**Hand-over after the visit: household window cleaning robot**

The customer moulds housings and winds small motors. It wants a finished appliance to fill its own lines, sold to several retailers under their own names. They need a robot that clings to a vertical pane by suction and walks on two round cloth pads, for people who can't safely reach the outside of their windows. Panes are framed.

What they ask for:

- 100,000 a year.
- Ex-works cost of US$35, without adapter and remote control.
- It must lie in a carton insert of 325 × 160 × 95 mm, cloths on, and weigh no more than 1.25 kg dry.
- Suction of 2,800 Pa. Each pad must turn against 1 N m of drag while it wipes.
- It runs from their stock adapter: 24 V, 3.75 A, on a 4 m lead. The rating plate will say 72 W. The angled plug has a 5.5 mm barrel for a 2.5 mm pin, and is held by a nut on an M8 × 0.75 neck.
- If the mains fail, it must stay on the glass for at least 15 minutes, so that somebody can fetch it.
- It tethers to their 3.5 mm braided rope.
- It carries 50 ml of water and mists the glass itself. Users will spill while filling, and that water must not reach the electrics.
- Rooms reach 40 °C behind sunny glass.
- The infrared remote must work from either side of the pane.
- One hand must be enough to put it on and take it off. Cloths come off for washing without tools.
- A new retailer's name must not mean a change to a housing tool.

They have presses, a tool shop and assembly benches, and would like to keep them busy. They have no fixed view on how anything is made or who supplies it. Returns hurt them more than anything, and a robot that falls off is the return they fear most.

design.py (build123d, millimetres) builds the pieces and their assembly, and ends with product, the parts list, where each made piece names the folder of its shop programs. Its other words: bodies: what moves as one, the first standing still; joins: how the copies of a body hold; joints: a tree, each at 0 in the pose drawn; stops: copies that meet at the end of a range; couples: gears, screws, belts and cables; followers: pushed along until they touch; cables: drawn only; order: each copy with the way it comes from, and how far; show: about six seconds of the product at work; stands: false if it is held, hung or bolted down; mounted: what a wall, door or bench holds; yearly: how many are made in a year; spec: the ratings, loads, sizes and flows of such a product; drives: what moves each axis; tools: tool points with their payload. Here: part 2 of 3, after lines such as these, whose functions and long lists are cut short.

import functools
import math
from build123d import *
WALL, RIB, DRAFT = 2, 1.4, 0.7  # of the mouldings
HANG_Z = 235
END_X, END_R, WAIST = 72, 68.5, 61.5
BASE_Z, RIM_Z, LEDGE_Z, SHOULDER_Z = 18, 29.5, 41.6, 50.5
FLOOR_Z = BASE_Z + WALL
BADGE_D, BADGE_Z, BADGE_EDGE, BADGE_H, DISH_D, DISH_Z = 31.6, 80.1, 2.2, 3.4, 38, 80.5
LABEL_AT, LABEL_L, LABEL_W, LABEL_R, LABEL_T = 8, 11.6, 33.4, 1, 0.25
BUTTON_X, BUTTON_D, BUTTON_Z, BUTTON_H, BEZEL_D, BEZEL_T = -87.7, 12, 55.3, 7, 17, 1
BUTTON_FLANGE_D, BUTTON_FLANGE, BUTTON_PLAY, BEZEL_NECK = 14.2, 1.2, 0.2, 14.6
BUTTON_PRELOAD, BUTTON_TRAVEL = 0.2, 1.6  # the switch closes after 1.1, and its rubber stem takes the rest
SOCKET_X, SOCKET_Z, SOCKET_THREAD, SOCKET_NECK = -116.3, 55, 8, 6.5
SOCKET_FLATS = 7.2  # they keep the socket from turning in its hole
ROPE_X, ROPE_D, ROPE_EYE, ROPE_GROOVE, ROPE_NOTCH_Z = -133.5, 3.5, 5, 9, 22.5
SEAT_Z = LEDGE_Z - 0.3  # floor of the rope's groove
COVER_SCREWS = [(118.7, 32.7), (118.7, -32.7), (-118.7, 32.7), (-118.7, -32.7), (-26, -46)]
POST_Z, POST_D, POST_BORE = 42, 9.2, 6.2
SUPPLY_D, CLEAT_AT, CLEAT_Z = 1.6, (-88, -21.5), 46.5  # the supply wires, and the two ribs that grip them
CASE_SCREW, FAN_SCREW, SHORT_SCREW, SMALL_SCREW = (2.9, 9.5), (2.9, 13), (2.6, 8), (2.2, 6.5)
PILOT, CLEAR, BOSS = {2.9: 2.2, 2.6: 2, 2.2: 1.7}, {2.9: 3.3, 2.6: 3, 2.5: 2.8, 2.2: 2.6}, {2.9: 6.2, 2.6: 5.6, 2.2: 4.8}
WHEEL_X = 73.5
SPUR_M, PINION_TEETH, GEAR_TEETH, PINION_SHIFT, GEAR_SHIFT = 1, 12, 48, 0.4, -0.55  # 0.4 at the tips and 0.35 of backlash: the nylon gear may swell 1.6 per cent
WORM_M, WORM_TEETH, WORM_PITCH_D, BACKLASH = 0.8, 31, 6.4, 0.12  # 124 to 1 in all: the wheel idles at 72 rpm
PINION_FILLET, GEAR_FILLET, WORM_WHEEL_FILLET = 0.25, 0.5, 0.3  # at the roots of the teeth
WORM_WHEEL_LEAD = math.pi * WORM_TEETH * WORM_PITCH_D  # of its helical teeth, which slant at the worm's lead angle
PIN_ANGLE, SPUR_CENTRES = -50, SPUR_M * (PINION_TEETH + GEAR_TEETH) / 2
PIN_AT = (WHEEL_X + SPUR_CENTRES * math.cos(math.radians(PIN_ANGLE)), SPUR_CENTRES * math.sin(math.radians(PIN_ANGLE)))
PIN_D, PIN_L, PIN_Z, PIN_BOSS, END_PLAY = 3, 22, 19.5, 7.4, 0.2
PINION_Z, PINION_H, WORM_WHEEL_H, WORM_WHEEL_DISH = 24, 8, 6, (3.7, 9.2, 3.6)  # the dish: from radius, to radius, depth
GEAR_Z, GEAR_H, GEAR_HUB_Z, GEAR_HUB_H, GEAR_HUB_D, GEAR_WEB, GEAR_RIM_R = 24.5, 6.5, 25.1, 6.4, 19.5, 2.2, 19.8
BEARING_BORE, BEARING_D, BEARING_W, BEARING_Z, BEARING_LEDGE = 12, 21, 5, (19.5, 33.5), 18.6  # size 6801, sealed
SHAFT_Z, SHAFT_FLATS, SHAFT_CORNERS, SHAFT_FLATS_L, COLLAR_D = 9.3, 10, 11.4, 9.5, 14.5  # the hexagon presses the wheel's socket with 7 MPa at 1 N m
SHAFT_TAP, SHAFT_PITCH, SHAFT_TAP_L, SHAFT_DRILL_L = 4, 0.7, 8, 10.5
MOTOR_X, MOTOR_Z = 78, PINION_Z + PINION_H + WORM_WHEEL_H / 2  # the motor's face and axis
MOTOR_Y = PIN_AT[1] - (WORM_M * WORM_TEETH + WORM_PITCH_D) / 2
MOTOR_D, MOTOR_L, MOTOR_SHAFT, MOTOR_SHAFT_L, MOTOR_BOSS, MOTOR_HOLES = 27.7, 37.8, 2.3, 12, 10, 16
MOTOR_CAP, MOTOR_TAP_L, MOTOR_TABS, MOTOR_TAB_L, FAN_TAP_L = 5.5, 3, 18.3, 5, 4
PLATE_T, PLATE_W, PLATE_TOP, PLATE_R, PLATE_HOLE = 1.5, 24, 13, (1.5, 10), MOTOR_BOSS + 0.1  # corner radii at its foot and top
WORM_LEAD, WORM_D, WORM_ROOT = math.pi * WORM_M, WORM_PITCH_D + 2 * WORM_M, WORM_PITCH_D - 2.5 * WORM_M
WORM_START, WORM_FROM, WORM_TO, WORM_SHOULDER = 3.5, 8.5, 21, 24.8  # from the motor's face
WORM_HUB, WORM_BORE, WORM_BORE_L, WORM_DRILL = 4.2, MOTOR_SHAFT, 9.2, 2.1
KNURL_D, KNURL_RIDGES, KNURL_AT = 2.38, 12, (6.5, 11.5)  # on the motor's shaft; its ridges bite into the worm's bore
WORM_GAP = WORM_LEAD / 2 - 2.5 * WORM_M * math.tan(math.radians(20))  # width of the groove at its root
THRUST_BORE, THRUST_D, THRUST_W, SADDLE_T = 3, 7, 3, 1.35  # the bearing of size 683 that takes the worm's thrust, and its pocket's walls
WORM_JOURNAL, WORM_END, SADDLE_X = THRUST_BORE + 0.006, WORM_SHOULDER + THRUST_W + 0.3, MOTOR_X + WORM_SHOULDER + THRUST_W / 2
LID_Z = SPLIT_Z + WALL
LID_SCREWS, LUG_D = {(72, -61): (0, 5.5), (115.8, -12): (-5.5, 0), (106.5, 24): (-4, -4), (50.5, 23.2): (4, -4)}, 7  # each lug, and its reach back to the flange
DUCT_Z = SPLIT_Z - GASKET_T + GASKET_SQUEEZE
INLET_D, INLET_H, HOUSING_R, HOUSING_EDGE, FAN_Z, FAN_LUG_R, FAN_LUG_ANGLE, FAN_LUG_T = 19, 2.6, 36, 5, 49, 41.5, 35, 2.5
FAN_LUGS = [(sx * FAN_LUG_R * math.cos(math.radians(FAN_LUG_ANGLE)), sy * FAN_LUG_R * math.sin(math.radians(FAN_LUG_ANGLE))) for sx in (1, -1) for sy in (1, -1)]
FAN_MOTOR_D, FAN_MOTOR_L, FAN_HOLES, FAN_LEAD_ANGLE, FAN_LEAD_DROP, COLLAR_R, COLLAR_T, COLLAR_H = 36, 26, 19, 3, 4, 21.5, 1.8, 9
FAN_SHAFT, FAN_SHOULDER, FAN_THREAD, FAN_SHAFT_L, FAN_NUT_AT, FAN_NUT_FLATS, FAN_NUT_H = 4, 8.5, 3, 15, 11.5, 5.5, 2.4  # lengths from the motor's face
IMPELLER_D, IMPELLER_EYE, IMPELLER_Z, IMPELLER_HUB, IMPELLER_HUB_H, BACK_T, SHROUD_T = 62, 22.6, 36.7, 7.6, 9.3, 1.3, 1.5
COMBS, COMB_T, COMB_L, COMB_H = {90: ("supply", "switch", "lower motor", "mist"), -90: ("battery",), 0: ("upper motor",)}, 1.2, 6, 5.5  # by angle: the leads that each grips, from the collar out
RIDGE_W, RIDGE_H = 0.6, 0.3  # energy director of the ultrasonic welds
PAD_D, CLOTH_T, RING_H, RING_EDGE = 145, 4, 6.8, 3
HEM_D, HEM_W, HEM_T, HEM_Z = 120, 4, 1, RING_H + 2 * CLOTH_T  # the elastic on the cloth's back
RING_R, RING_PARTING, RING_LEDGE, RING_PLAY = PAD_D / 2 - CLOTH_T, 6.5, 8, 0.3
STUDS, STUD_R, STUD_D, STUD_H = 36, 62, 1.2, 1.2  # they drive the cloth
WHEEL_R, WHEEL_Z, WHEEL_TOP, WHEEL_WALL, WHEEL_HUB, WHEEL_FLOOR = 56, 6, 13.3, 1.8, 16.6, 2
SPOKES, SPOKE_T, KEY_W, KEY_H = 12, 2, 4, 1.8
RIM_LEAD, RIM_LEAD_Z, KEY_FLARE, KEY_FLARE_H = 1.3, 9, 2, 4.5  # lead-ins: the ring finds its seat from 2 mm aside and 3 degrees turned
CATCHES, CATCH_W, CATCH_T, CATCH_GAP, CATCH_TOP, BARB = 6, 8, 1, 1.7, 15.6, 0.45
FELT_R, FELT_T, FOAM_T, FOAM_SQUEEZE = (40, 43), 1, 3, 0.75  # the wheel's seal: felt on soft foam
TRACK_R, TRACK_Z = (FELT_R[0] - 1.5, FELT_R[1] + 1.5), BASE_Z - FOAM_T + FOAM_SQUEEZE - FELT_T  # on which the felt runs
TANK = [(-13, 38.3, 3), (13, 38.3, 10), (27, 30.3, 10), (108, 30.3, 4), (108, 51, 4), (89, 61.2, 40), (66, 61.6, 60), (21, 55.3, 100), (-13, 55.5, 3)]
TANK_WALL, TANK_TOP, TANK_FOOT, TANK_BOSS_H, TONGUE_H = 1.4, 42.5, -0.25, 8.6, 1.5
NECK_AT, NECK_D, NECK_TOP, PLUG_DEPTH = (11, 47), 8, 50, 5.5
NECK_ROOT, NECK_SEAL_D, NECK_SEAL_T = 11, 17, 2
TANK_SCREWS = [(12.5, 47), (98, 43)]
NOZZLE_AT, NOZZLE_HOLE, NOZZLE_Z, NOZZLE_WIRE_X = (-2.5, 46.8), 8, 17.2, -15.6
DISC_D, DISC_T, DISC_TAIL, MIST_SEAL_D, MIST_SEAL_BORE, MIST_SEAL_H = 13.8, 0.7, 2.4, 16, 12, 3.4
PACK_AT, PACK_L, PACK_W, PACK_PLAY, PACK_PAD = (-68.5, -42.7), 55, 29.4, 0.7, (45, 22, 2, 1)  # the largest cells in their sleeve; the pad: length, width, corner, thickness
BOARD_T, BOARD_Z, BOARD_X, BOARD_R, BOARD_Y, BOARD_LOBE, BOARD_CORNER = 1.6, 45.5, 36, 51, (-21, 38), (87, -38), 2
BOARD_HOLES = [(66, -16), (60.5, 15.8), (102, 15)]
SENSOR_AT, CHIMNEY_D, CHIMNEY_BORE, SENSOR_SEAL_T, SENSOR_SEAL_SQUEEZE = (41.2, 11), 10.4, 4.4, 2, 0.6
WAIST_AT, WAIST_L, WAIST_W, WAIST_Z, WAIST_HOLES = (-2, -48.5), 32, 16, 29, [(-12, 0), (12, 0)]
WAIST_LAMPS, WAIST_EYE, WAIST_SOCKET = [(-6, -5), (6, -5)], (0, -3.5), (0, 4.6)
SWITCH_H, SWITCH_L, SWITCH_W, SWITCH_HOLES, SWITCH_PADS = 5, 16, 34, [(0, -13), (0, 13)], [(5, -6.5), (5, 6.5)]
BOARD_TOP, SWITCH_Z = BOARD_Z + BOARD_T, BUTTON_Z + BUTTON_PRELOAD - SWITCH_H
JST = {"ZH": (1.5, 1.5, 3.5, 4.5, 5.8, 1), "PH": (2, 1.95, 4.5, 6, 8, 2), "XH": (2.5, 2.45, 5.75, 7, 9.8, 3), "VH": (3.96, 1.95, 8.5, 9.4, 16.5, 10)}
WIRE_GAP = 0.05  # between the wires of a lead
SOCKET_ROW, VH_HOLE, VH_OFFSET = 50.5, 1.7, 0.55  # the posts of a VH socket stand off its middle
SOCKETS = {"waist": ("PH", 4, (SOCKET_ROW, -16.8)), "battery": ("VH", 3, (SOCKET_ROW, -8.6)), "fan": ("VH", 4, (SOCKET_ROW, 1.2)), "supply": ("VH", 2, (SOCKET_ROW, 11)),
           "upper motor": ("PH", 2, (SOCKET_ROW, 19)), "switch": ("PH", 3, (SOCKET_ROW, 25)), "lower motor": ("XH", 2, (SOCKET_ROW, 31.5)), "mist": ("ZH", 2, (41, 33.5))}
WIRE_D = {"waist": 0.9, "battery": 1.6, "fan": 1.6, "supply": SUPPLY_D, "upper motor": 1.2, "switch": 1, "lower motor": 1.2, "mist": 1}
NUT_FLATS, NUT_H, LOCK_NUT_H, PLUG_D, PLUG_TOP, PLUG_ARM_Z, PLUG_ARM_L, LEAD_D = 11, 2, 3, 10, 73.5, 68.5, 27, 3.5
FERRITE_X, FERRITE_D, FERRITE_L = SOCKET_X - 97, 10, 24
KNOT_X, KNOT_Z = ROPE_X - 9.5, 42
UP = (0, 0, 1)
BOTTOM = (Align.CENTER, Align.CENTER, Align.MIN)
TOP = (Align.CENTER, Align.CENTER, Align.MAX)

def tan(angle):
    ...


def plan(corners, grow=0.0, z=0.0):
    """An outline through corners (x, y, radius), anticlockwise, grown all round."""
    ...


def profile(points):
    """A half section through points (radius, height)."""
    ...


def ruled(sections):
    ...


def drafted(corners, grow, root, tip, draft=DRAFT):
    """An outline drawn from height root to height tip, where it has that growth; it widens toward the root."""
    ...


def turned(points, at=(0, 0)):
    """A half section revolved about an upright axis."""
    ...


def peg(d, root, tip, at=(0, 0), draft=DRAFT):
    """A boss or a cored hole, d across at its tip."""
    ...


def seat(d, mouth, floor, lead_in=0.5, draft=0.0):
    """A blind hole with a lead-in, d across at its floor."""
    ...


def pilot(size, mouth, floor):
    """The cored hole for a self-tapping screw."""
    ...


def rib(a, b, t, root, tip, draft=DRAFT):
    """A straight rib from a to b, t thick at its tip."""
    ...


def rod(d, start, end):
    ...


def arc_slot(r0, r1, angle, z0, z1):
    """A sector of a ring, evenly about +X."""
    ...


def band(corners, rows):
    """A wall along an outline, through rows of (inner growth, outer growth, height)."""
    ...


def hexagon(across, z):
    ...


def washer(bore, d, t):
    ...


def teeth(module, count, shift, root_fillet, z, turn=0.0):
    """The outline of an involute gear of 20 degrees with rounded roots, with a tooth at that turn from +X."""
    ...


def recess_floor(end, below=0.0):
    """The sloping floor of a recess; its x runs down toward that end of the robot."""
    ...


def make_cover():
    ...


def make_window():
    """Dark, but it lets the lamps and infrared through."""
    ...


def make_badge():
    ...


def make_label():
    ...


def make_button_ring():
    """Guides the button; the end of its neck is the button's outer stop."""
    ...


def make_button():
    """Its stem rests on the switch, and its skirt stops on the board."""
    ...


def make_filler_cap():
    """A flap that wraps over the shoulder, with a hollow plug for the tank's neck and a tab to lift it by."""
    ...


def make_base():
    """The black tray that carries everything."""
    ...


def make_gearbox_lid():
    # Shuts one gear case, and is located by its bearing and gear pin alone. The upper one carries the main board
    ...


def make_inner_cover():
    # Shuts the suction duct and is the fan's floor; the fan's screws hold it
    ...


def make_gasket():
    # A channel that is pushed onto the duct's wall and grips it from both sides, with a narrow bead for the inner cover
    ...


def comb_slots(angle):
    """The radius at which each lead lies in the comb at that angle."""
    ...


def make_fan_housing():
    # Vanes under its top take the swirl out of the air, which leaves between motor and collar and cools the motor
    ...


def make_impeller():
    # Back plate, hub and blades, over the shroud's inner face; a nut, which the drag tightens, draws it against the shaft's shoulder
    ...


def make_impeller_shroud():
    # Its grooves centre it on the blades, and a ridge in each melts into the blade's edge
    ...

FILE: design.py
# ---------------------------------------------------------------- Wheel drives


def make_motor_plate():
    # It stands in a pocket of the base, under a pad of the lid, and takes the motor's torque
    foot = MOTOR_Z - FLOOR_Z
    with BuildPart() as plate:
        with BuildSketch() as outline:
            with Locations(((PLATE_TOP - foot) / 2, 0)):
                Rectangle(PLATE_TOP + foot, PLATE_W)
            fillet(outline.vertices().group_by(Axis.X)[-1], PLATE_R[1])
            fillet(outline.vertices().group_by(Axis.X)[0], PLATE_R[0])
        extrude(amount=PLATE_T)
        Hole(PLATE_HOLE / 2)
        with GridLocations(MOTOR_HOLES, 0, 2, 1):
            Hole(CLEAR[2.5] / 2)
    return plate.part


def make_worm():
    # One start, right hand; its lead angle of 7.1 degrees passes 62 per cent of the power, and holds only with the motor's drag
    hub, crest, root, journal, bore, drill = (d / 2 for d in (WORM_HUB, WORM_D, WORM_ROOT, WORM_JOURNAL, WORM_BORE, WORM_DRILL))
    floor, mouth = WORM_START + WORM_BORE_L, WORM_GAP / 2 + (crest + 0.2 - root) * tan(20)
    outside = [(hub - 0.3, WORM_START), (hub, WORM_START + 0.3), (hub, WORM_FROM), (crest, WORM_FROM), (crest, WORM_TO), (hub, WORM_TO),
               (hub, WORM_SHOULDER), (journal, WORM_SHOULDER), (journal, WORM_END - 0.3), (journal - 0.3, WORM_END), (0, WORM_END)]
    inside = [(0, floor + 1.3), (drill, floor + 0.7), (drill, floor), (bore, floor), (bore, WORM_START + 0.3), (bore + 0.3, WORM_START)]
    with BuildPart() as groove:
        with BuildLine() as helix:
            Helix(WORM_LEAD, WORM_LEAD, WORM_PITCH_D / 2)
        sweep(profile([(root, -WORM_GAP / 2), (crest + 0.2, -mouth), (crest + 0.2, mouth), (root, WORM_GAP / 2)]), helix.wire(), is_frenet=True)
    with BuildPart() as worm:
        revolve(profile(outside + inside), Axis.Z)
        for k in range(-1, math.ceil((WORM_TO - WORM_FROM) / WORM_LEAD) + 1):
            with Locations((0, 0, WORM_FROM + k * WORM_LEAD)):
                add(groove.part, mode=Mode.SUBTRACT)
    return worm.part


def make_compound_gear():
    # Pinion and worm wheel in one; the wheel's teeth slant at the worm's lead angle, right hand
    top, (r0, r1, depth) = PINION_H + WORM_WHEEL_H, WORM_WHEEL_DISH
    twist = 360 * WORM_WHEEL_H / WORM_WHEEL_LEAD
    with BuildPart() as dish:
        with BuildSketch(Plane.XZ) as section:
            Polygon((r0, top), (r0 + 0.1, top - depth), (r1 - 0.1, top - depth), (r1, top), align=None)
            fillet(section.vertices().group_by(Axis.Y)[0], 0.8)
        revolve(axis=Axis.Z)
    with BuildPart() as gear:
        extrude(teeth(SPUR_M, PINION_TEETH, PINION_SHIFT, PINION_FILLET, 0), PINION_H)
        loft([teeth(WORM_M, WORM_TEETH, 0, WORM_WHEEL_FILLET, z, 90 - PIN_ANGLE + side * twist / 2) for side, z in ((-1, PINION_H), (1, top))], ruled=True)
        add([dish.part, seat(PIN_D + 0.12, 0, top)], mode=Mode.SUBTRACT)
    return gear.part


def make_output_gear():
    # Moulded onto the knurled collar of its shaft
    hub, low, high = GEAR_HUB_Z - GEAR_Z, (GEAR_H - GEAR_WEB) / 2, (GEAR_H + GEAR_WEB) / 2
    with BuildPart() as gear:
        extrude(teeth(SPUR_M, GEAR_TEETH, GEAR_SHIFT, GEAR_FILLET, 0, 180 / GEAR_TEETH), GEAR_H)
        add([peg(2 * GEAR_RIM_R, 0, low), peg(2 * GEAR_RIM_R, GEAR_H, high)], mode=Mode.SUBTRACT)
        add([peg(GEAR_HUB_D, low, hub), peg(GEAR_HUB_D, high, hub + GEAR_HUB_H)])
        fillet([e for e in gear.edges().filter_by(GeomType.CIRCLE) if abs(e.center().Z - GEAR_H / 2) < GEAR_WEB / 2 + 0.1 and e.is_closed], 0.6)
        Hole(COLLAR_D / 2)
    return gear.part


def shaft_outline():
    """(radius, height) of the wheel shaft, from the wheel's end up; its seats are k5."""
    nose, r, collar, c = SHAFT_CORNERS / 2, (BEARING_BORE + 0.006) / 2, COLLAR_D / 2, 0.4
    low, high, end = BEARING_Z[0] + BEARING_W - SHAFT_Z, BEARING_Z[1] - SHAFT_Z, BEARING_Z[1] + BEARING_W - SHAFT_Z
    return [(nose - 1, 0), (nose, 1), (nose, SHAFT_FLATS_L), (r, SHAFT_FLATS_L + 0.6), (r, low), (collar, low), (collar, high - c), (collar - c, high), (r, high), (r, end - c), (r - c, end)]


def make_output_shaft():
    # A hexagon for the wheel, a thread for its screw, and a knurled collar for the gear
    end, tap, core = shaft_outline()[-1][1], SHAFT_TAP / 2, (SHAFT_TAP - SHAFT_PITCH) / 2
    hole = [(0, SHAFT_DRILL_L + 0.6 * core), (core, SHAFT_DRILL_L), (core, SHAFT_TAP_L), (tap, SHAFT_TAP_L), (tap, 0)]
    with BuildPart() as shaft:
        revolve(profile([*shaft_outline(), (0, end), *hole]), Axis.Z)
        with PolarLocations(SHAFT_FLATS / 2 + 1, 6, 30):
            Box(2, SHAFT_FLATS, SHAFT_FLATS_L, align=BOTTOM, mode=Mode.SUBTRACT)
    return shaft.part


# ---------------------------------------------------------------- Pads


def wheel_key():
    """A key that drives the cloth ring; it is pointed toward the glass."""
    rows = [(0.6, 0.4 - RIM_LEAD, WHEEL_Z + 0.2), (KEY_W - 0.25, KEY_H, RIM_LEAD_Z), (KEY_W - 0.35, KEY_H - 0.05, WHEEL_TOP - 1)]  # width, height over the rim, z
    root = WHEEL_R - RIM_LEAD - 0.3
    return ruled([Face.make_rect(WHEEL_R + out - root, width, Plane(((root + WHEEL_R + out) / 2, 0, z))) for width, out, z in rows])


def make_wheel():
    # A spoked dish: the air comes in through the cloth and leaves between the spokes. Its rim is a cone toward the cloth ring
    (inner, outer), t, hub = TRACK_R, WHEEL_WALL, WHEEL_HUB / 2
    spoke_top, hub_foot, hub_top = TRACK_Z - t, CLOTH_T, SHAFT_Z + SHAFT_FLATS_L - 0.2
    dish = [(inner, spoke_top), (inner, TRACK_Z), (outer, TRACK_Z), (outer + 1.7, WHEEL_TOP), (WHEEL_R, WHEEL_TOP), (WHEEL_R + 0.06, RIM_LEAD_Z), (WHEEL_R - RIM_LEAD, WHEEL_Z),
            (WHEEL_R - t - 0.2, WHEEL_Z), (WHEEL_R - t - 0.3, WHEEL_TOP - t), (outer + 1, WHEEL_TOP - t), (outer - 0.7, spoke_top)]
    ledge, rim = WHEEL_R - RING_LEDGE - 1, WHEEL_R - t + 0.2
    spoke_room = turned([(hub - 1, spoke_top), (outer, spoke_top), (outer + 1.3, WHEEL_TOP - 1), (rim, WHEEL_TOP - 1), (rim, WHEEL_Z + 0.5),
                         (ledge, WHEEL_Z + 0.5), (ledge - 3, CLOTH_T), (hub - 1, CLOTH_T)])
    with BuildPart() as wheel:
        revolve(profile(dish), Axis.Z)
        revolve(profile([(0, hub_foot), (hub - 0.1, hub_foot), (hub, spoke_top), (hub - 0.1, hub_top), (0, hub_top)]), Axis.Z)
        # Spokes, and a short rib between each two, back the cloth
        with PolarLocations(0, SPOKES):
            add(rib((hub - 2, 0), (WHEEL_R, 0), SPOKE_T, spoke_top, CLOTH_T) & spoke_room)
        with PolarLocations(0, SPOKES, 180 / SPOKES):
            add(rib((inner + 1, 0), (WHEEL_R, 0), 1.2, spoke_top, CLOTH_T) & spoke_room)
        with PolarLocations(0, CATCHES, 180 / CATCHES):
            add(wheel_key())
        # Socket for the shaft, with its lead-in, and a well that keeps the screw's head off the glass
        add(peg(SHAFT_CORNERS, hub_foot, SHAFT_Z - WHEEL_FLOOR), mode=Mode.SUBTRACT)
        loft([hexagon(SHAFT_FLATS + more, z) for more, z in ((0.05, SHAFT_Z), (0.2, hub_top - 0.5), (1.2, hub_top))], ruled=True, mode=Mode.SUBTRACT)
        with Locations((0, 0, SHAFT_Z)):
            Hole(SHAFT_TAP / 2 + 0.25, WHEEL_FLOOR)
    return wheel.part


def catch_part(section, width):
    """A section (radius, height) drawn across a catch of the cloth ring, with draft."""
    with BuildPart() as part:
        extrude(profile(section), width, both=True)
        add(rib((WHEEL_R - 3, 0), (WHEEL_R + 4, 0), width, CLOTH_T, CATCH_TOP), mode=Mode.INTERSECT)
    return part.part


def catch_window():
    """The room under a barb, through which the mould forms it. The barb's underside slopes at 45 degrees, so that the ring pulls off."""
    arm, tip = WHEEL_R + RING_PLAY, WHEEL_R - BARB
    section = [(tip - 0.3, CLOTH_T), (arm + 0.1, CLOTH_T), (arm, WHEEL_TOP - RING_PLAY + 0.05), (tip - 0.15, WHEEL_TOP + BARB + 0.2)]
    return catch_part(section, CATCH_W + 0.6)


def make_cloth_ring():
    # Stretches the cloth, seats under the wheel's rim and snaps over it at six points
    r, wall, t, ledge = RING_R, WHEEL_R + RING_PLAY, 1.7, WHEEL_R - RING_LEDGE
    rim_top = CLOTH_T + RING_H - 1
    rim = [(ledge, CLOTH_T), (r - 2.5, CLOTH_T), (r, RING_PARTING), (r - 0.1, rim_top - 0.7), (r - 0.7, rim_top), (r - t - 0.1, rim_top), (r - t - 0.2, RING_PARTING + 0.8), (r - 3.2, WHEEL_Z)]
    collar = [(wall + t, WHEEL_Z), (wall + t - 0.15, CATCH_TOP), (wall + 1, CATCH_TOP), (wall + 0.1, CATCH_TOP - 2), (wall, WHEEL_Z), (ledge, WHEEL_Z)]
    catch = [(WHEEL_R - BARB, WHEEL_Z - 1), (wall + CATCH_T + 0.2, WHEEL_Z - 1), (wall + CATCH_T, CATCH_TOP), (wall + 0.5, CATCH_TOP), (WHEEL_R - BARB, WHEEL_TOP + BARB + 0.3)]
    with BuildPart() as ring:
        revolve(profile(rim + collar), Axis.Z)
        with PolarLocations(STUD_R, STUDS):
            add(peg(STUD_D, CLOTH_T, CLOTH_T - STUD_H, draft=15))
        # Flared gaps in the collar for the wheel's keys, and gaps for the catches
        with PolarLocations(WHEEL_R + 0.5, CATCHES, 180 / CATCHES):
            add(ruled([Face.make_rect(5, KEY_W + more, Plane.XY.offset(z)) for more, z in ((0, WHEEL_Z), (0.12, CATCH_TOP - KEY_FLARE_H), (2 * KEY_FLARE + 0.12, CATCH_TOP))]), mode=Mode.SUBTRACT)
        with PolarLocations(0, CATCHES):
            add(rib((WHEEL_R - 2, 0), (WHEEL_R + 3, 0), CATCH_W + 2 * CATCH_GAP, CATCH_TOP + 1, WHEEL_Z), mode=Mode.SUBTRACT)
            add(catch_part(catch, CATCH_W))
            add(catch_window(), mode=Mode.SUBTRACT)
    return ring.part


def cloth_body(t):
    """What the cloth wraps, grown by t."""
    with BuildPart() as body:
        with Locations((0, 0, CLOTH_T + RING_H / 2)):
            Cylinder(PAD_D / 2 - CLOTH_T + t, RING_H + 2 * t)
        fillet(body.edges().filter_by(GeomType.CIRCLE), RING_EDGE + t)
    return body.part


def cloth_mouth():
    """The opening in the cloth's back, whose edge turns up to the elastic."""
    with BuildPart() as mouth:
        with Locations((0, 0, HEM_Z)):
            Cylinder(HEM_D / 2 + CLOTH_T, CLOTH_T, align=TOP)
            Torus(HEM_D / 2 + CLOTH_T, CLOTH_T, mode=Mode.SUBTRACT)
    return mouth.part


def make_cloth():
    with BuildPart() as cloth:
        add(cloth_body(CLOTH_T))
        add([cloth_body(0), cloth_mouth()], mode=Mode.SUBTRACT)
    return cloth.part


def make_wheel_seal():
    # Runs on the wheel's track and seals it to the base
    return washer(2 * FELT_R[0], 2 * FELT_R[1], FELT_T)


def make_seal_foam():
    # Soft sealing foam, 5 kPa at a quarter's squeeze: it presses the felt on with 4 N, which costs the wheel 0.05 N m
    return washer(2 * FELT_R[0], 2 * FELT_R[1], FOAM_T)


# ---------------------------------------------------------------- Water


def make_tank():
    # Screwed to the base from below, with its outlet on the mist seal
    top = TANK_TOP - TANK_WALL
    with BuildPart() as tank:
        add(drafted(TANK, TANK_FOOT, top, FLOOR_Z))
        add(drafted(TANK, TANK_FOOT - TANK_WALL, top, FLOOR_Z + TANK_WALL), mode=Mode.SUBTRACT)
        with Locations(*TANK_SCREWS):
            add(peg(BOSS[2.6], FLOOR_Z + 1, FLOOR_Z + TANK_BOSS_H))
            add(pilot(2.6, FLOOR_Z, FLOOR_Z + TANK_BOSS_H - TANK_WALL), mode=Mode.SUBTRACT)
        with Locations((*NOZZLE_AT, FLOOR_Z + TANK_WALL)):
            Hole(NOZZLE_HOLE / 2, TANK_WALL)
    return tank.part


def make_tank_lid():
    # Carries the filler neck; its tongue locates it, and its ridge melts into the tank's rim
    z = TANK_TOP - TANK_WALL
    with BuildPart() as lid:
        extrude(plan(TANK, 0, z), TANK_WALL)
        extrude(plan(TANK, -TANK_WALL - 0.1, z) - plan(TANK, -TANK_WALL - 1.2, z), TONGUE_H, dir=(0, 0, -1))
        add(band(TANK, [((-TANK_WALL - width) / 2, (width - TANK_WALL) / 2, z - down) for width, down in ((0.1, RIDGE_H), (RIDGE_W, 0))]))
        with Locations(NECK_AT):
            add(turned([(0, TANK_TOP), (NECK_ROOT / 2, TANK_TOP), (NECK_ROOT / 2 - 0.4, NECK_TOP), (0, NECK_TOP)]))
            add(seat(NECK_D - 0.2, NECK_TOP, z, draft=DRAFT), mode=Mode.SUBTRACT)
    return lid.part


def make_neck_seal():
    # Closed-cell foam round the filler neck, squeezed by the floor of the cover's well
    return washer(NECK_ROOT, NECK_SEAL_D, NECK_SEAL_T)


def make_mist_seal():
    # Grips the piezo disc's edge and is squeezed between tank and base; the leads leave on its dry side
    r, bore, low, high = MIST_SEAL_D / 2, MIST_SEAL_BORE / 2, (MIST_SEAL_H - DISC_T) / 2, (MIST_SEAL_H + DISC_T) / 2
    with BuildPart() as seal:
        revolve(profile([(bore, 0), (r, 0), (r, MIST_SEAL_H), (bore, MIST_SEAL_H), (bore, high), (DISC_D / 2, high), (DISC_D / 2, low), (bore, low)]), Axis.Z)
        with Locations((-r, 0, 0)):
            Box(r, DISC_TAIL, high, align=BOTTOM, mode=Mode.SUBTRACT)
    return seal.part


# ---------------------------------------------------------------- Boards and their pads


def make_main_board():
    # Shaped to the round end, with notches for the motor's hood and the fan
    (y0, y1), (lobe_x, lobe_y) = BOARD_Y, BOARD_LOBE
    top, foot = ((END_X + math.sqrt(BOARD_R**2 - y**2), y) for y in (y1, lobe_y))
    with BuildPart() as board:
        with BuildSketch() as outline:
            with BuildLine():
                Polyline(top, (BOARD_X, y1), (BOARD_X, y0), (lobe_x, y0), (lobe_x, lobe_y), foot)
                ThreePointArc(foot, (END_X + BOARD_R, 0), top)
            make_face()
            fillet(outline.vertices(), BOARD_CORNER)
            Circle(HOUSING_R + 0.8, mode=Mode.SUBTRACT)
        extrude(amount=BOARD_T, dir=UP)
        with Locations(*BOARD_HOLES):
            Hole(CLEAR[2.6] / 2)
        for series, pins, (x, y) in SOCKETS.values():
            if series == "VH":
                with Locations((x, y + VH_OFFSET)):
                    with GridLocations(JST[series][0], 0, pins, 1):
                        Hole(VH_HOLE / 2)
    return board.part


def small_board(length, width, holes):
    with BuildPart() as board:
        with BuildSketch():
            RectangleRounded(length, width, BOARD_CORNER)
        extrude(amount=BOARD_T)
        with Locations(*holes):
            Hole(CLEAR[2.2] / 2)
    return board.part


def make_waist_board():
    # Lamps and receiver toward the glass
    return small_board(WAIST_L, WAIST_W, WAIST_HOLES)


def make_switch_board():
    # Under the button
    return small_board(SWITCH_L, SWITCH_W, SWITCH_HOLES)


def make_sensor_seal():
    # Round the pressure sensor
    return washer(CHIMNEY_BORE, CHIMNEY_D, SENSOR_SEAL_T)


def make_battery_pad():
    # Foam tape
    with BuildPart() as pad:
        with BuildSketch():
            RectangleRounded(*PACK_PAD[:3])
        extrude(amount=PACK_PAD[3])
    return pad.part


# ---------------------------------------------------------------- Bought parts


def pan_screw(d, length, head, height, pointed=False):
    """A pan head screw with a cross recess; its shank points to -z."""
    tip = [(0.1 * d, -length), (d / 2, 0.8 * d - length)] if pointed else [(0.38 * d, -length), (d / 2, 0.12 * d - length)]
    with BuildPart() as screw:
        revolve(profile([(0, -length), *tip, (d / 2, 0), (head / 2, 0), (head / 2, 0.5 * height), (0.32 * head, height), (0, height)]), Axis.Z)
        with Locations((0, 0, height)):
            for turn in (0, 90):
                Box(0.5 * head, 0.12 * head, 0.55 * height, rotation=(0, 0, turn), align=TOP, mode=Mode.SUBTRACT)
    return screw.part


def tapping_screw(d, length):
    return pan_screw(d, length, 1.9 * d, 0.83 * d, pointed=True)


def hexagon_nut(bore, flats, height):
    r = flats / 2
    with BuildPart() as nut:
        with BuildSketch():
            RegularPolygon(r, 6, major_radius=False)
        extrude(amount=height)
        revolve(profile([(bore / 2, 0), (r, 0), (r + 1, 0.5), (r + 1, height - 0.5), (r, height), (bore / 2, height)]), Axis.Z, mode=Mode.INTERSECT)
    return nut.part


def make_gear_pin():
    with BuildPart() as pin:
        Cylinder(PIN_D / 2, PIN_L, align=BOTTOM)
        chamfer(pin.edges().filter_by(GeomType.CIRCLE), 0.3)
    return pin.part


def bearing_rings(bore, d, width, shoulders):
    """The inner and the outer ring of a ball bearing, with the diameters at which they face each other."""
    with BuildPart() as outer:
        add(washer(shoulders[1], d, width))
        chamfer(outer.edges().filter_by(GeomType.CIRCLE).group_by(SortBy.RADIUS)[-1], 0.3)
    return washer(bore, shoulders[0], width), outer.part


def can_motor(d, length, shaft, holes, depth):
    """A motor's can behind its face at z = 0, with a boss at each end and two M2.5 holes of that depth."""
    with BuildPart() as motor:
        Cylinder(d / 2, length, align=TOP)
        fillet(motor.edges().filter_by(GeomType.CIRCLE).sort_by(Axis.Z)[-1], 0.9)
        with Locations((0, 0, 2)):
            Cylinder(MOTOR_BOSS / 2, length + 4.5, align=TOP)
        Hole(shaft / 2 + 0.02, 3)
        with GridLocations(holes, 0, 2, 1):
            Hole(1.25, depth)
    return motor.part


def make_drive_motor():
    with BuildPart() as motor:
        add(can_motor(MOTOR_D, MOTOR_L, MOTOR_SHAFT, MOTOR_HOLES, MOTOR_TAP_L))
        with Locations((0, 0, -MOTOR_L)):
            add(washer(MOTOR_D - 1, MOTOR_D, MOTOR_CAP), mode=Mode.SUBTRACT)  # end cap
            with GridLocations(MOTOR_TABS, 0, 2, 1):
                Box(0.4, 2.8, MOTOR_TAB_L, align=TOP)  # terminals
    return motor.part


def make_drive_motor_shaft():
    r, (start, end) = MOTOR_SHAFT / 2, KNURL_AT
    with BuildPart() as shaft:
        revolve(profile([(0, -2.9), (r, -2.9), (r, MOTOR_SHAFT_L - 0.2), (r - 0.2, MOTOR_SHAFT_L), (0, MOTOR_SHAFT_L)]), Axis.Z)
        with BuildSketch(Plane.XY.offset(start)):
            with PolarLocations(KNURL_D / 2 - 0.2, KNURL_RIDGES):
                RegularPolygon(0.2, 4)
        extrude(amount=end - start)
    return shaft.part


def make_fan_motor():
    with BuildPart() as motor:
        add(can_motor(FAN_MOTOR_D, FAN_MOTOR_L, FAN_SHAFT, FAN_HOLES, FAN_TAP_L))
        with PolarLocations(0, 4, 45):
            add(arc_slot(8, 11, 60, -FAN_MOTOR_L, 1.5 - FAN_MOTOR_L), mode=Mode.SUBTRACT)  # cooling slots
        with Locations((0, 0, FAN_LEAD_DROP - FAN_MOTOR_L)):
            with PolarLocations(FAN_MOTOR_D / 2, 1, -FAN_LEAD_ANGLE):
                Box(3, 4, 7)  # the leads leave here
    return motor.part


def make_fan_motor_shaft():
    r, thread = FAN_SHAFT / 2, FAN_THREAD / 2
    return turned([(0, -2.9), (r, -2.9), (r, FAN_SHOULDER), (thread, FAN_SHOULDER), (thread, FAN_SHAFT_L - 0.3), (thread - 0.3, FAN_SHAFT_L), (0, FAN_SHAFT_L)])


def make_mist_disc():
    with BuildPart() as disc:
        Cylinder(DISC_D / 2, DISC_T)
        with Locations((-MIST_SEAL_D / 2, 0)):
            Box(3, DISC_TAIL, DISC_T)  # terminals
    return disc.part


def make_battery():
    """Four cells of size 14500, two by two, with their protection board, in a shrunk sleeve."""
    cell = PACK_W / 2
    with BuildPart() as pack:
        with BuildSketch(Plane.YZ.offset(-PACK_L / 2)):
            with Locations((0, cell)):
                RectangleRounded(PACK_W, PACK_W, cell / 2)
                with PolarLocations(cell + 7, 3, 0, 180, endpoint=True):
                    Circle(8, mode=Mode.SUBTRACT)  # the sleeve dips between the cells
        extrude(amount=PACK_L)
        chamfer(pack.edges().group_by(Axis.X)[0] + pack.edges().group_by(Axis.X)[-1], 0.8)
    return pack.part


def jst_socket(series, pins):
    """An upright board socket; its pins lie along x, and a slot in one wall keys the plug."""
    pitch, end, width, height = JST[series][:4]
    length = (pins - 1) * pitch + 2 * end
    with BuildPart() as socket:
        Box(length, width, height, align=BOTTOM)
        with Locations((0, 0, 1.8)):
            Box(length - 1.4, width - 1.4, height, align=BOTTOM, mode=Mode.SUBTRACT)
        with Locations((0, -width / 2, 3)):
            Box(1.6, 2, height, align=BOTTOM, mode=Mode.SUBTRACT)
    return socket.part


def jst_plug(series, pins):
    pitch, end, width, _, top = JST[series][:5]
    length = (pins - 1) * pitch + 2 * end
    with BuildPart() as plug:
        with Locations((0, 0, 1.8)):
            Box(length - 1.36, width - 1.36, top - 1.8, align=BOTTOM)  # a friction fit in its socket
        with Locations((0, -width / 2 + 0.6, 3.2)):
            Box(1.4, 1, top - 3.2, align=BOTTOM)  # key
        with Locations((0, 0, top)):
            Box(length, width - 1.4, 0.8, align=TOP)  # the fingers pull here
    return plug.part


def make_switch():
    with BuildPart() as body:
        Box(6, 6, 3.5, align=BOTTOM)
        with GridLocations(7.5, 4.5, 2, 2):
            Box(1.5, 0.7, 0.3, align=BOTTOM)  # terminals
        with Locations((0, 0, 3.5)):
            Hole(1.8, 0.8 + BUTTON_TRAVEL)
    return body.part


def make_switch_plunger():
    return peg(3.5, 2.7, SWITCH_H - BUTTON_PRELOAD, draft=0)


def make_dc_socket():
    # Takes a 5.5 x 2.5 barrel plug. Its shoulder lies under the panel at z = 0, and its M8 x 0.75 neck stands through it
    r = SOCKET_THREAD / 2
    with BuildPart() as socket:
        revolve(profile([(0, -10), (5.3, -10), (5.3, 0), (r, 0), (r, SOCKET_NECK), (2.8, SOCKET_NECK), (2.8, -3.5), (1.2, -3.5), (1.2, 4), (0, 4)]), Axis.Z)
        with GridLocations(0, SOCKET_FLATS + 2, 1, 2):
            Box(SOCKET_THREAD, 2, SOCKET_NECK, align=BOTTOM, mode=Mode.SUBTRACT)
        with Locations((0, 0, -10)):
            with GridLocations(0, 4, 1, 2):
                Box(2.2, 0.4, 4.5, align=TOP)  # solder tags
    return socket.part


def make_plug_nut():
    """Screws onto the socket's neck and holds the plug in by its collar."""
    with BuildPart() as nut:
        add(hexagon_nut(SOCKET_THREAD, NUT_FLATS, LOCK_NUT_H))
        with Locations((0, 0, LOCK_NUT_H)):
            add(washer(6.2, PLUG_D, 0.8))
    return nut.part

def make_dc_plug():
    """The angled plug of the adapter's lead; z = 0 is the top of the socket's neck."""
    neck, r = SOCKET_Z - WALL + SOCKET_NECK, PLUG_D / 2
    top, arm = PLUG_TOP - neck, PLUG_ARM_Z - neck
    barrel = [(0, -1), (1.25, -1), (1.25, -9.5), (2.75, -9.5), (2.75, 0), (3.9, 0), (3.9, 0.5), (3, 0.5), (3, 1.6)]
    relief = [(high, 13 + 2.3 * k + on) for k in range(6) for high, on in ((3.7 - 0.2 * k, 0), (3.7 - 0.2 * k, 1.5), (2.5, 1.5), (2.5, 2.3))]
    with BuildPart() as plug:
        revolve(profile([*barrel, (r - 0.5, 1.6), (r, 3), (r, top - 1), (r - 1, top), (0, top)]), Axis.Z)
        with Locations(Location((0, 0, arm), (0, -90, 0))):
            add(turned([(0, 0), (4.4, 0), (4.1, 13), *relief, (2.5, PLUG_ARM_L), (0, PLUG_ARM_L)]))
    return plug.part


def make_lead_ferrite():
    """The moulded bead on the adapter's lead, which runs along z."""
    r, bore, half = FERRITE_D / 2, LEAD_D / 2, FERRITE_L / 2
    side = [(bore, half), (bore + 0.9, half), (bore + 1.2, half - 3), (r - 0.8, half - 3), (r, half - 4)]
    return turned(side + [(x, -z) for x, z in side[::-1]])


def make_safety_rope():
    """Its end goes through the eye and round the rim, and is knotted with a short tail."""
    r = ROPE_D / 2
    inside, outside, low, high = ROPE_X - ROPE_EYE / 2 + r + 0.1, -END_X - END_R - r, ROPE_NOTCH_Z - r, SEAT_Z + r
    with BuildPart() as rope:
        with BuildLine() as loop:
            FilletPolyline((outside, 0, KNOT_Z - 2), (outside, 0, low), (inside, 0, low), (inside, 0, high), (KNOT_X, 0, high), radius=r + 0.2)
        with BuildSketch(Plane((outside, 0, KNOT_Z - 2))):
            Circle(r)
        sweep(path=loop.wire())
        with Locations(*(Plane((KNOT_X - 3 * k, 0, KNOT_Z), z_dir=(1, 0.2, 0)) for k in range(3))):
            Torus(3, r + 0.1)
        add([rod(ROPE_D, (KNOT_X + 1, 0, KNOT_Z), (-HANG_Z, 0, KNOT_Z)), rod(ROPE_D, (KNOT_X - 6, -2, KNOT_Z), (KNOT_X - 9, -17, KNOT_Z + 8))])
    return rope.part



ON_GLASS = Location(Plane((0, 0, HANG_Z), x_dir=(0, 0, 1), z_dir=(0, -1, 0)))
ENDS = [ON_GLASS, ON_GLASS * Rot(0, 0, 180)]  # the upper drive, the lower drive
MOTOR = Location(Plane((MOTOR_X, MOTOR_Y, MOTOR_Z), x_dir=(0, 0, 1), z_dir=(1, 0, 0)))
WORM_TURN = 270 - 360 * (PIN_AT[0] - MOTOR_X - WORM_FROM) / WORM_LEAD  # its groove faces a tooth of the worm wheel
FLIP = Rot(180, 0, 0)
WAIST_PLUG = (WAIST_AT[0] + WAIST_SOCKET[0], WAIST_AT[1] + WAIST_SOCKET[1], WAIST_Z + BOARD_T)


def place(x, y, z):
    return ON_GLASS * Pos(x, y, z)


def socket_places(series, pins):
    places = [place(*at, BOARD_TOP) for kind, count, at in SOCKETS.values() if (kind, count) == (series, pins)]
    return places + [place(*WAIST_PLUG)] * ((series, pins) == SOCKETS["waist"][:2])


if __name__ == "__main__":
    axles = [end * Pos(WHEEL_X, 0) * Rot(0, 0, PIN_ANGLE) for end in ENDS]
    fan = place(0, 0, FAN_Z) * FLIP
    mist = place(*NOZZLE_AT, NOZZLE_Z)
    case_screw, fan_screw, short_screw, small_screw = (tapping_screw(*size) for size in (CASE_SCREW, FAN_SCREW, SHORT_SCREW, SMALL_SCREW))
    motor, shaft, plate, worm = make_drive_motor(), make_drive_motor_shaft(), make_motor_plate(), make_worm()
    pin, compound, gear, axle = make_gear_pin(), make_compound_gear(), make_output_gear(), make_output_shaft()
    inner, outer = bearing_rings(BEARING_BORE, BEARING_D, BEARING_W, (14.9, 15.3))
    thrust_inner, thrust_outer = bearing_rings(THRUST_BORE, THRUST_D, THRUST_W, (4.3, 4.7))
    wheel, felt, foam, ring, cloth, hem = make_wheel(), make_wheel_seal(), make_seal_foam(), make_cloth_ring(), make_cloth(), washer(HEM_D, HEM_D + 2 * HEM_W, HEM_T)
    motor_screw, long_motor_screw, wheel_screw = pan_screw(2.5, 4, 5, 2.1), pan_screw(2.5, 5, 5, 2.1), pan_screw(SHAFT_TAP, 8, 8, 3.1)
    sockets = {kind[:2]: jst_socket(*kind[:2]) for kind in SOCKETS.values()}
    plugs = {kind[:2]: jst_plug(*kind[:2]) for kind in SOCKETS.values()}
    assembly = Compound(children=[
        ON_GLASS * make_base(),  # Base-1
        ON_GLASS * make_cover(),  # Cover-1
        ON_GLASS * recess_floor(1).location * make_window(),  # Window-1
        place(0, 0, BADGE_Z) * make_badge(),  # Badge-1
        ON_GLASS * recess_floor(-1).location * Pos(LABEL_AT, 0) * make_label(),  # Label-1
        place(BUTTON_X, 0, BUTTON_Z + BUTTON_FLANGE) * make_button_ring(),  # Button ring-1
        place(BUTTON_X, 0, BUTTON_Z) * make_button(),  # Button-1
        ON_GLASS * make_filler_cap(),  # Filler cap-1
        *[place(x, y, POST_Z - WALL) * FLIP * case_screw for x, y in COVER_SCREWS],  # Case screw
        place(0, 0, DUCT_Z) * make_gasket(),  # Gasket-1
        ON_GLASS * make_inner_cover(),  # Inner cover-1
        *[end * make_gearbox_lid() for end in ENDS],  # Gearbox lid
        *[end * Pos(x, y, LID_Z) * case_screw for end in ENDS for x, y in LID_SCREWS],  # Case screw
        *[end * MOTOR * motor for end in ENDS],  # Drive motor
        *[end * MOTOR * shaft for end in ENDS],  # Drive motor shaft
        *[end * MOTOR * plate for end in ENDS],  # Motor plate
        *[end * MOTOR * Pos(side * MOTOR_HOLES / 2, 0, PLATE_T) * motor_screw for end in ENDS for side in (1, -1)],  # Motor screw
        *[end * MOTOR * Rot(0, 0, WORM_TURN) * worm for end in ENDS],  # Worm
        *[end * MOTOR * Pos(0, 0, WORM_SHOULDER) * thrust_inner for end in ENDS],  # Worm bearing inner ring
        *[end * MOTOR * Pos(0, 0, WORM_SHOULDER) * thrust_outer for end in ENDS],  # Worm bearing outer ring
        *[end * Pos(*PIN_AT, PIN_Z) * pin for end in ENDS],  # Gear pin
        *[end * Pos(*PIN_AT, PINION_Z) * Rot(0, 0, PIN_ANGLE + 180) * compound for end in ENDS],  # Compound gear
        *[at * Pos(0, 0, GEAR_Z) * gear for at in axles],  # Output gear
        *[at * Pos(0, 0, SHAFT_Z) * axle for at in axles],  # Output shaft
        *[at * Pos(0, 0, z) * inner for at in axles for z in BEARING_Z],  # Bearing inner ring
        *[at * Pos(0, 0, z) * outer for at in axles for z in BEARING_Z],  # Bearing outer ring
        *[at * Pos(0, 0, TRACK_Z + FELT_T) * foam for at in axles],  # Seal foam
        *[at * Pos(0, 0, TRACK_Z) * felt for at in axles],  # Wheel seal
        *[at * wheel for at in axles],  # Wheel
        *[at * Pos(0, 0, SHAFT_Z - WHEEL_FLOOR) * FLIP * wheel_screw for at in axles],  # Wheel screw
        *[at * ring for at in axles],  # Cloth ring
        *[at * cloth for at in axles],  # Cloth
        *[at * Pos(0, 0, HEM_Z) * hem for at in axles],  # Hem elastic
        place(0, 0, LID_Z) * make_fan_housing(),  # Fan housing-1
        fan * make_fan_motor(),  # Fan motor-1
        fan * make_fan_motor_shaft(),  # Fan motor shaft-1
        *[fan * Pos(side * FAN_HOLES / 2, 0, WALL) * long_motor_screw for side in (1, -1)],  # Fan motor screw
        place(0, 0, IMPELLER_Z) * make_impeller(),  # Impeller-1
        place(0, 0, IMPELLER_Z) * make_impeller_shroud(),  # Impeller shroud-1
        fan * Pos(0, 0, FAN_NUT_AT) * hexagon_nut(FAN_THREAD, FAN_NUT_FLATS, FAN_NUT_H),  # Impeller nut-1
        *[place(x, y, LID_Z + FAN_LUG_T) * fan_screw for x, y in FAN_LUGS],  # Fan screw
        ON_GLASS * make_tank(),  # Tank-1
        ON_GLASS * make_tank_lid(),  # Tank lid-1
        place(*NECK_AT, TANK_TOP) * make_neck_seal(),  # Neck seal-1
        mist * make_mist_seal(),  # Mist seal-1
        mist * Pos(0, 0, MIST_SEAL_H / 2) * make_mist_disc(),  # Mist disc-1
        *[place(x, y, BASE_Z) * FLIP * short_screw for x, y in TANK_SCREWS],  # Short screw
        place(*PACK_AT, FLOOR_Z) * make_battery_pad(),  # Battery pad-1
        place(*PACK_AT, FLOOR_Z + PACK_PAD[3]) * make_battery(),  # Battery-1
        place(*SENSOR_AT, BOARD_Z - SENSOR_SEAL_T) * make_sensor_seal(),  # Sensor seal-1
        place(0, 0, BOARD_Z) * make_main_board(),  # Main board-1
        *[place(x, y, BOARD_TOP) * short_screw for x, y in BOARD_HOLES],  # Short screw
        place(*WAIST_AT, WAIST_Z) * make_waist_board(),  # Waist board-1
        *[place(*WAIST_AT, WAIST_Z + BOARD_T) * Pos(x, y) * small_screw for x, y in WAIST_HOLES],  # Small screw
        place(BUTTON_X, 0, SWITCH_Z - BOARD_T) * make_switch_board(),  # Switch board-1
        *[place(BUTTON_X + x, y, SWITCH_Z - BOARD_T) * FLIP * small_screw for x, y in SWITCH_HOLES],  # Small screw
        place(BUTTON_X, 0, SWITCH_Z) * make_switch(),  # Switch-1
        place(BUTTON_X, 0, SWITCH_Z) * make_switch_plunger(),  # Switch plunger-1
        *[at * sockets["ZH", 2] for at in socket_places("ZH", 2)],  # Socket ZH2
        *[at * plugs["ZH", 2] for at in socket_places("ZH", 2)],  # Plug ZH2
        *[at * sockets["PH", 2] for at in socket_places("PH", 2)],  # Socket PH2
        *[at * plugs["PH", 2] for at in socket_places("PH", 2)],  # Plug PH2
        *[at * sockets["PH", 3] for at in socket_places("PH", 3)],  # Socket PH3
        *[at * plugs["PH", 3] for at in socket_places("PH", 3)],  # Plug PH3
        *[at * sockets["PH", 4] for at in socket_places("PH", 4)],  # Socket PH4
        *[at * plugs["PH", 4] for at in socket_places("PH", 4)],  # Plug PH4
        *[at * sockets["XH", 2] for at in socket_places("XH", 2)],  # Socket XH2
        *[at * plugs["XH", 2] for at in socket_places("XH", 2)],  # Plug XH2
        *[at * sockets["VH", 2] for at in socket_places("VH", 2)],  # Socket VH2
        *[at * plugs["VH", 2] for at in socket_places("VH", 2)],  # Plug VH2
        *[at * sockets["VH", 3] for at in socket_places("VH", 3)],  # Socket VH3
        *[at * plugs["VH", 3] for at in socket_places("VH", 3)],  # Plug VH3
        *[at * sockets["VH", 4] for at in socket_places("VH", 4)],  # Socket VH4
        *[at * plugs["VH", 4] for at in socket_places("VH", 4)],  # Plug VH4
        place(SOCKET_X, 0, SOCKET_Z - WALL) * make_dc_socket(),  # DC socket-1
        place(SOCKET_X, 0, SOCKET_Z) * hexagon_nut(SOCKET_THREAD, NUT_FLATS, NUT_H),  # Socket nut-1
        place(SOCKET_X, 0, SOCKET_Z - WALL + SOCKET_NECK) * make_dc_plug(),  # DC plug-1
        place(SOCKET_X, 0, SOCKET_Z + NUT_H) * make_plug_nut(),  # Plug nut-1
        place(FERRITE_X, 0, PLUG_ARM_Z) * Rot(0, 90, 0) * make_lead_ferrite(),  # Lead ferrite-1
        ON_GLASS * make_safety_rope(),  # Safety rope-1
    ])


# ---------------------------------------------------------------- Product


def point(x, y, z):
    return [round(v, 3) for v in (-y, -z, HANG_Z + x)]


def way(x, y, z):
    return [round(v, 4) + 0 for v in (-y, -z, x)]


OUT, IN = way(0, 0, 1), way(0, 0, -1)


def rounded_way(points, radius):
    """Places and directions along straight runs that are joined by round bends."""
    points = [Vector(p) for p in points]
    steps = [(points[0], (points[1] - points[0]).normalized())]
    for a, b, c in zip(points, points[1:], points[2:]):
        u, v = (b - a).normalized(), (c - b).normalized()
        back = radius * tan(u.get_angle(v) / 2)
        steps += [(b - u * back, u), (b + v * back, v)]
    return steps + [(points[-1], steps[-1][1])]


def lead(socket, colours, trunk, tails=None):
    """Wires side by side, from pin 1 on, from a plug on the main board along a trunk; each may go on alone to its own terminal."""
    (series, _, at), d = SOCKETS[socket], WIRE_D[socket]
    points = [Vector(*at, BOARD_TOP + JST[series][4]), Vector(*at, trunk[0]), *(Vector(p) for p in trunk[1:])]
    runs = [(b - a).normalized() for a, b in zip(points, points[1:])]
    side, offsets = Vector(1, 0, 0), [Vector(1, 0, 0)]
    for u, v in zip(runs, runs[1:]):
        mitre = (u + v).normalized()
        offsets.append(side - u * (side.dot(mitre) / u.dot(mitre)))
        side -= mitre * (2 * side.dot(mitre))
    wires = []
    for k, colour in enumerate(colours):
        own = [p + o * ((k - (len(colours) - 1) / 2) * (d + WIRE_GAP)) for p, o in zip(points, offsets + [side])]
        through = rounded_way(own + (tails[k] if tails else []), 3.2 * d)
        wires.append({"d": d, "finish": f"{colour} plastic", "through": [["body", point(*p), way(*u)] for p, u in through]})
    return wires


def slope(start, end):
    """From one level run to another, with a level piece at each end, so that a lead stays on edge."""
    a, b = Vector(start), Vector(end)
    step = Vector(b.X - a.X, b.Y - a.Y).normalized() * 3.5
    return [a, a + step, b - step, b]


def to_comb(socket, z, x, angle=90):
    """From its plug at height z, along the body as far as x, and down into its slot in the comb."""
    slot = Vector(comb_slots(angle)[socket], -math.copysign(COMB_RUN, angle - 1), COMB_Z).rotate(Axis.Z, angle)
    return [z, *slope((x, SOCKETS[socket][2][1], z), slot)]


def motor_lead(socket, end, trunk):
    tab_x, (low, high) = MOTOR_X - MOTOR_L - MOTOR_TAB_L + 0.6, (MOTOR_Z + side * MOTOR_TABS / 2 for side in (-1, 1))
    tails = [[(tab_x - 9, MOTOR_Y, low + 6), (tab_x - 6, MOTOR_Y, low), (tab_x, MOTOR_Y, low)], [(tab_x - 5, MOTOR_Y, high), (tab_x, MOTOR_Y, high)]]
    return lead(socket, ("red", "black"), trunk, [[(end * x, end * y, z) for x, y, z in tail] for tail in tails])


def copies(name, *numbers):
    return [f"{name}-{k}" for k in numbers]


def pad(k):
    return [f"{name}-{k}" for name in ("Cloth", "Hem elastic", "Cloth ring", "Wheel", "Wheel screw", "Output shaft", "Output gear")] + copies("Bearing inner ring", 2 * k - 1, 2 * k)


def bearing(k):
    return [f"Bearing inner ring-{k}", f"Bearing outer ring-{k}"]


def put(names, source=None, travel=40, **more):
    return {"put": [names] if isinstance(names, str) else names, **({"from": source, "travel": travel} if source else {}), **more}


def made(name, material, finish, **more):
    return {name: {"folder": name.lower().replace(" ", "_"), "material": material, "finish": finish, **more}}


def bought(name, what, material, finish, grams, **more):
    return {name: {"bought": what, "material": material, "finish": finish, "grams": grams, **more}}


def thread(male, d, pitch, z0, z1, x=0):
    return {"male": male, "d": d, "pitch": pitch, "from": [x, 0, z0], "to": [x, 0, z1]}


def drive_joins(k):
    # The gear pin is also shut in at both ends. The cloth ring's catches are ramps both ways: about 50 N pulls it off for washing
    low, high = 2 * k - 1, 2 * k
    return [[f"Gear pin-{k}", "Base-1", "press"], [f"Worm-{k}", f"Drive motor shaft-{k}", "press"], [f"Output gear-{k}", f"Output shaft-{k}", "overmould"],
            [f"Bearing inner ring-{low}", f"Output shaft-{k}", "press"], [f"Bearing inner ring-{high}", f"Output shaft-{k}", "press"],
            [f"Worm bearing inner ring-{k}", f"Worm-{k}", "press"], [f"Bearing outer ring-{low}", "Base-1", "press"], [f"Bearing outer ring-{high}", f"Gearbox lid-{k}", "press"],
            [f"Seal foam-{k}", "Base-1", "glue"], [f"Wheel seal-{k}", f"Seal foam-{k}", "glue"], [f"Cloth ring-{k}", f"Wheel-{k}", "snap"], [f"Hem elastic-{k}", f"Cloth-{k}", "sew"]]


def drive_joints(name, k, end):
    return [{"name": f"{name} gear", "type": "hinge", "on": "body", "moves": f"{name} gear", "at": point(end * PIN_AT[0], end * PIN_AT[1], MOTOR_Z), "axis": OUT},
            {"name": f"{name} motor", "type": "hinge", "on": "body", "moves": f"{name} worm", "at": point(end * MOTOR_X, end * MOTOR_Y, MOTOR_Z), "axis": way(end, 0, 0)}]


def drive_couples(name, k, sense):
    return [{"follows": f"{name} gear", "drive": f"{name} wheel", "ratio": sense * GEAR_TEETH / PINION_TEETH, "between": [f"Compound gear-{k}", f"Output gear-{k}"]},
            {"follows": f"{name} motor", "drive": f"{name} gear", "ratio": -WORM_TEETH, "between": [f"Worm-{k}", f"Compound gear-{k}"]}]


def drive_steps(k, end):
    ahead = way(end, 0, 0)
    return [{"group": f"axle {k}", "steps": [put(f"Output shaft-{k}"), put(f"Output gear-{k}", OUT), put(bearing(2 * k), OUT), put(bearing(2 * k - 1), IN)]},
            put(f"@axle {k}", OUT),
            {"group": f"motor {k}", "steps": [put([f"Drive motor-{k}", f"Drive motor shaft-{k}"]), put(f"Motor plate-{k}", ahead), put(copies("Motor screw", 2 * k - 1, 2 * k), ahead),
                                              put(f"Worm-{k}", ahead), put([f"Worm bearing {ring} ring-{k}" for ring in ("inner", "outer")], ahead)]},
            put(f"@motor {k}", OUT),
            # The compound gear turns a little as its slanted teeth slide into the worm
            put(f"Compound gear-{k}", path=[way(0, 0, WORM_WHEEL_H / 2), way(0, 0, 40)], lead=round(WORM_WHEEL_LEAD), at=point(end * PIN_AT[0], end * PIN_AT[1], MOTOR_Z)),
            put(f"Gearbox lid-{k}", OUT), put(copies("Case screw", *range(2 + 4 * k, 6 + 4 * k)), OUT)]


def pad_steps(k):
    return [put(f"Seal foam-{k}", IN), put(f"Wheel seal-{k}", IN), put(f"Wheel-{k}", IN), put(f"Wheel screw-{k}", IN),
            {"group": f"pad {k}", "steps": [put(f"Cloth ring-{k}"), put(f"Cloth-{k}", IN), put(f"Hem elastic-{k}", OUT)]}, put(f"@pad {k}", IN)]


DRIVE_MOTOR = "small brushed DC motor 385, 24 V, 9000 rpm, with straight-knurled shaft"
FAN_MOTOR = "brushless DC motor 3626 with built-in speed control, 12 to 24 V, up to 25000 rpm, 0.018 N m, input limited to 50 W"
SWITCH = "soft long-travel tactile switch 6 x 6 x 5, surface mount, 3.5 N, 1.3 mm"
DC_SOCKET = "DC barrel socket 5.5 x 2.5 with flatted M8 x 0.75 neck and nut, 24 V 5 A"
DC_PLUG = "angled DC plug 5.5 x 2.5 with lock nut, on the lead of a 24 V 3.75 A adapter"
KINDS = {f"{series}{pins}": len(socket_places(series, pins)) for series, pins, _ in SOCKETS.values()}
SOCKET_COPIES, PLUG_COPIES = ([f"{what} {kind}-{k + 1}" for kind, count in KINDS.items() for k in range(count)] for what in ("Socket", "Plug"))
WAIST_SOCKET_COPY = "Socket PH4-2"
FIXED = [*(f"{name}-1" for name in ("Base", "Cover", "Window", "Badge", "Label", "Button ring", "Filler cap", "Gasket", "Inner cover", "Fan housing", "Fan motor", "Tank", "Tank lid", "Neck seal", "Mist seal",
                                    "Mist disc", "Battery pad", "Battery", "Sensor seal", "Main board", "Waist board", "Switch board", "Switch", "DC socket", "Socket nut", "DC plug",
                                    "Plug nut", "Lead ferrite", "Safety rope")),
         *(f"{name}-{k + 1}" for name, count in (("Gearbox lid", 2), ("Seal foam", 2), ("Drive motor", 2), ("Motor plate", 2), ("Worm bearing outer ring", 2), ("Gear pin", 2), ("Wheel seal", 2), ("Bearing outer ring", 4),
                                                 ("Case screw", 13), ("Fan screw", 4), ("Short screw", 5), ("Small screw", 4), ("Motor screw", 4), ("Fan motor screw", 2)) for k in range(count)),
         *SOCKET_COPIES, *PLUG_COPIES]
TAG_Z, PAD_Z, FAN_LEAD_Z, WAIST_LEAD_Z = SOCKET_Z - WALL - 13, SWITCH_Z - BOARD_T, FAN_Z + FAN_MOTOR_L - FAN_LEAD_DROP, 47
COMB_Z, COMB_RUN, LOOP_Z = FAN_Z + COMB_H / 2, 7, (CLEAT_Z + 3, 44)  # the leads in their combs, and the service loops of supply and switch
SLOTS = {name: r for angle in COMBS for name, r in comb_slots(angle).items()}
# The gearing passes 58 per cent, so a wheel gets 72 times the motor's torque: 2 N m at the bridge's limit of 1.2 A, and 0.58 N m at the motor's best point.
# It wipes with 1 N m at 52 rpm: 0.63 A, a third of stall, and 6 W of heat, which the bare half of the can gives to the fan's exhaust. The wheels wipe in turn; "rated" is for that half duty and "speed" is the idle speed
WHEEL_DRIVE = {"rated": 1, "peak": 2, "speed": 420}
SWING, WIPE = 25, 5

product = {
    "name": "Window cleaning robot",
    "yearly": 100000,
    "pieces": {
        **made("Base", "PC-ABS", "black plastic"),  # base and gearbox lids grip the hot cans of the drive motors
        **made("Cover", "ABS", "gloss white plastic"),
        **made("Window", "PC", "gloss black plastic"),
        **made("Badge", "ABS", "gloss black plastic"),
        **made("Label", "PET", "black plastic"),
        **made("Button ring", "ABS", "black plastic"),
        **made("Button", "ABS", "white plastic"),
        **made("Filler cap", "silicone", "black rubber"),
        **made("Gasket", "silicone", "grey rubber"),
        **made("Inner cover", "ABS", "black plastic"),
        **made("Gearbox lid", "PC-ABS", "black plastic"),
        **made("Motor plate", "galvanised steel DX51D", "zinc steel"),
        **made("Worm", "free-cutting steel 11SMnPb30", "blackened steel"),
        **made("Compound gear", "acetal (POM)", "white plastic"),
        **made("Output gear", "PA6", "cream plastic"),
        **made("Output shaft", "stainless steel 303", "stainless steel", threads=[thread(False, SHAFT_TAP, SHAFT_PITCH, 0, SHAFT_TAP_L)]),
        **made("Wheel seal", "felt", "dark grey felt"),
        **made("Seal foam", "foam", "dark grey foam"),
        **made("Wheel", "ABS", "black plastic"),
        **made("Cloth ring", "ABS", "black plastic"),
        **made("Cloth", "fabric", "#9b9a98 fabric"),
        **made("Fan housing", "ABS", "black plastic"),
        **made("Impeller", "PA6-GF30", "grey plastic"),
        **made("Impeller shroud", "PA6-GF30", "grey plastic"),
        **made("Tank", "ABS", "#dfe6ea plastic"),
        **made("Tank lid", "ABS", "#dfe6ea plastic"),
        **made("Neck seal", "foam", "dark grey foam"),
        **made("Mist seal", "silicone", "white rubber"),
        **made("Battery pad", "foam", "dark grey foam"),
        **made("Sensor seal", "foam", "dark grey foam"),
        **made("Main board", "FR4", "green"),
        **made("Waist board", "FR4", "green"),
        **made("Switch board", "FR4", "green"),
        "Case screw": {"bought": "TAPPING %gx%g" % CASE_SCREW},
        "Fan screw": {"bought": "TAPPING %gx%g" % FAN_SCREW},
        "Short screw": {"bought": "TAPPING %gx%g" % SHORT_SCREW},
        "Small screw": {"bought": "TAPPING %gx%g" % SMALL_SCREW},
        "Motor screw": {"bought": "ISO7045 M2.5x4 with locking patch"},
        "Fan motor screw": {"bought": "ISO7045 M2.5x5 with locking patch"},
        "Wheel screw": {"bought": f"ISO7045 M{SHAFT_TAP}x8 with locking patch", "finish": "stainless steel"},
        "Impeller nut": {"bought": f"ISO4032 M{FAN_THREAD}"},
        "Gear pin": {"bought": f"ISO2338 {PIN_D}x{PIN_L}"},
        "Bearing inner ring": {"bought": "BEARING 6801"},
        "Bearing outer ring": {"bought": "BEARING 6801"},
        "Worm bearing inner ring": {"bought": "BEARING 683"},
        "Worm bearing outer ring": {"bought": "BEARING 683"},
        **bought("Hem elastic", "knitted elastic band 4 x 1", "fabric", "#9b9a98 fabric", 0.8, flexible=True),
        **bought("Drive motor", DRIVE_MOTOR, "steel", "zinc steel", 75.2, threads=[thread(False, 2.5, 0.45, 0, -MOTOR_TAP_L, side * MOTOR_HOLES / 2) for side in (1, -1)]),
        **bought("Drive motor shaft", DRIVE_MOTOR, "steel", "steel", 0.5),
        **bought("Fan motor", FAN_MOTOR, "steel", "zinc steel", 100, threads=[thread(False, 2.5, 0.45, 0, -FAN_TAP_L, side * FAN_HOLES / 2) for side in (1, -1)]),
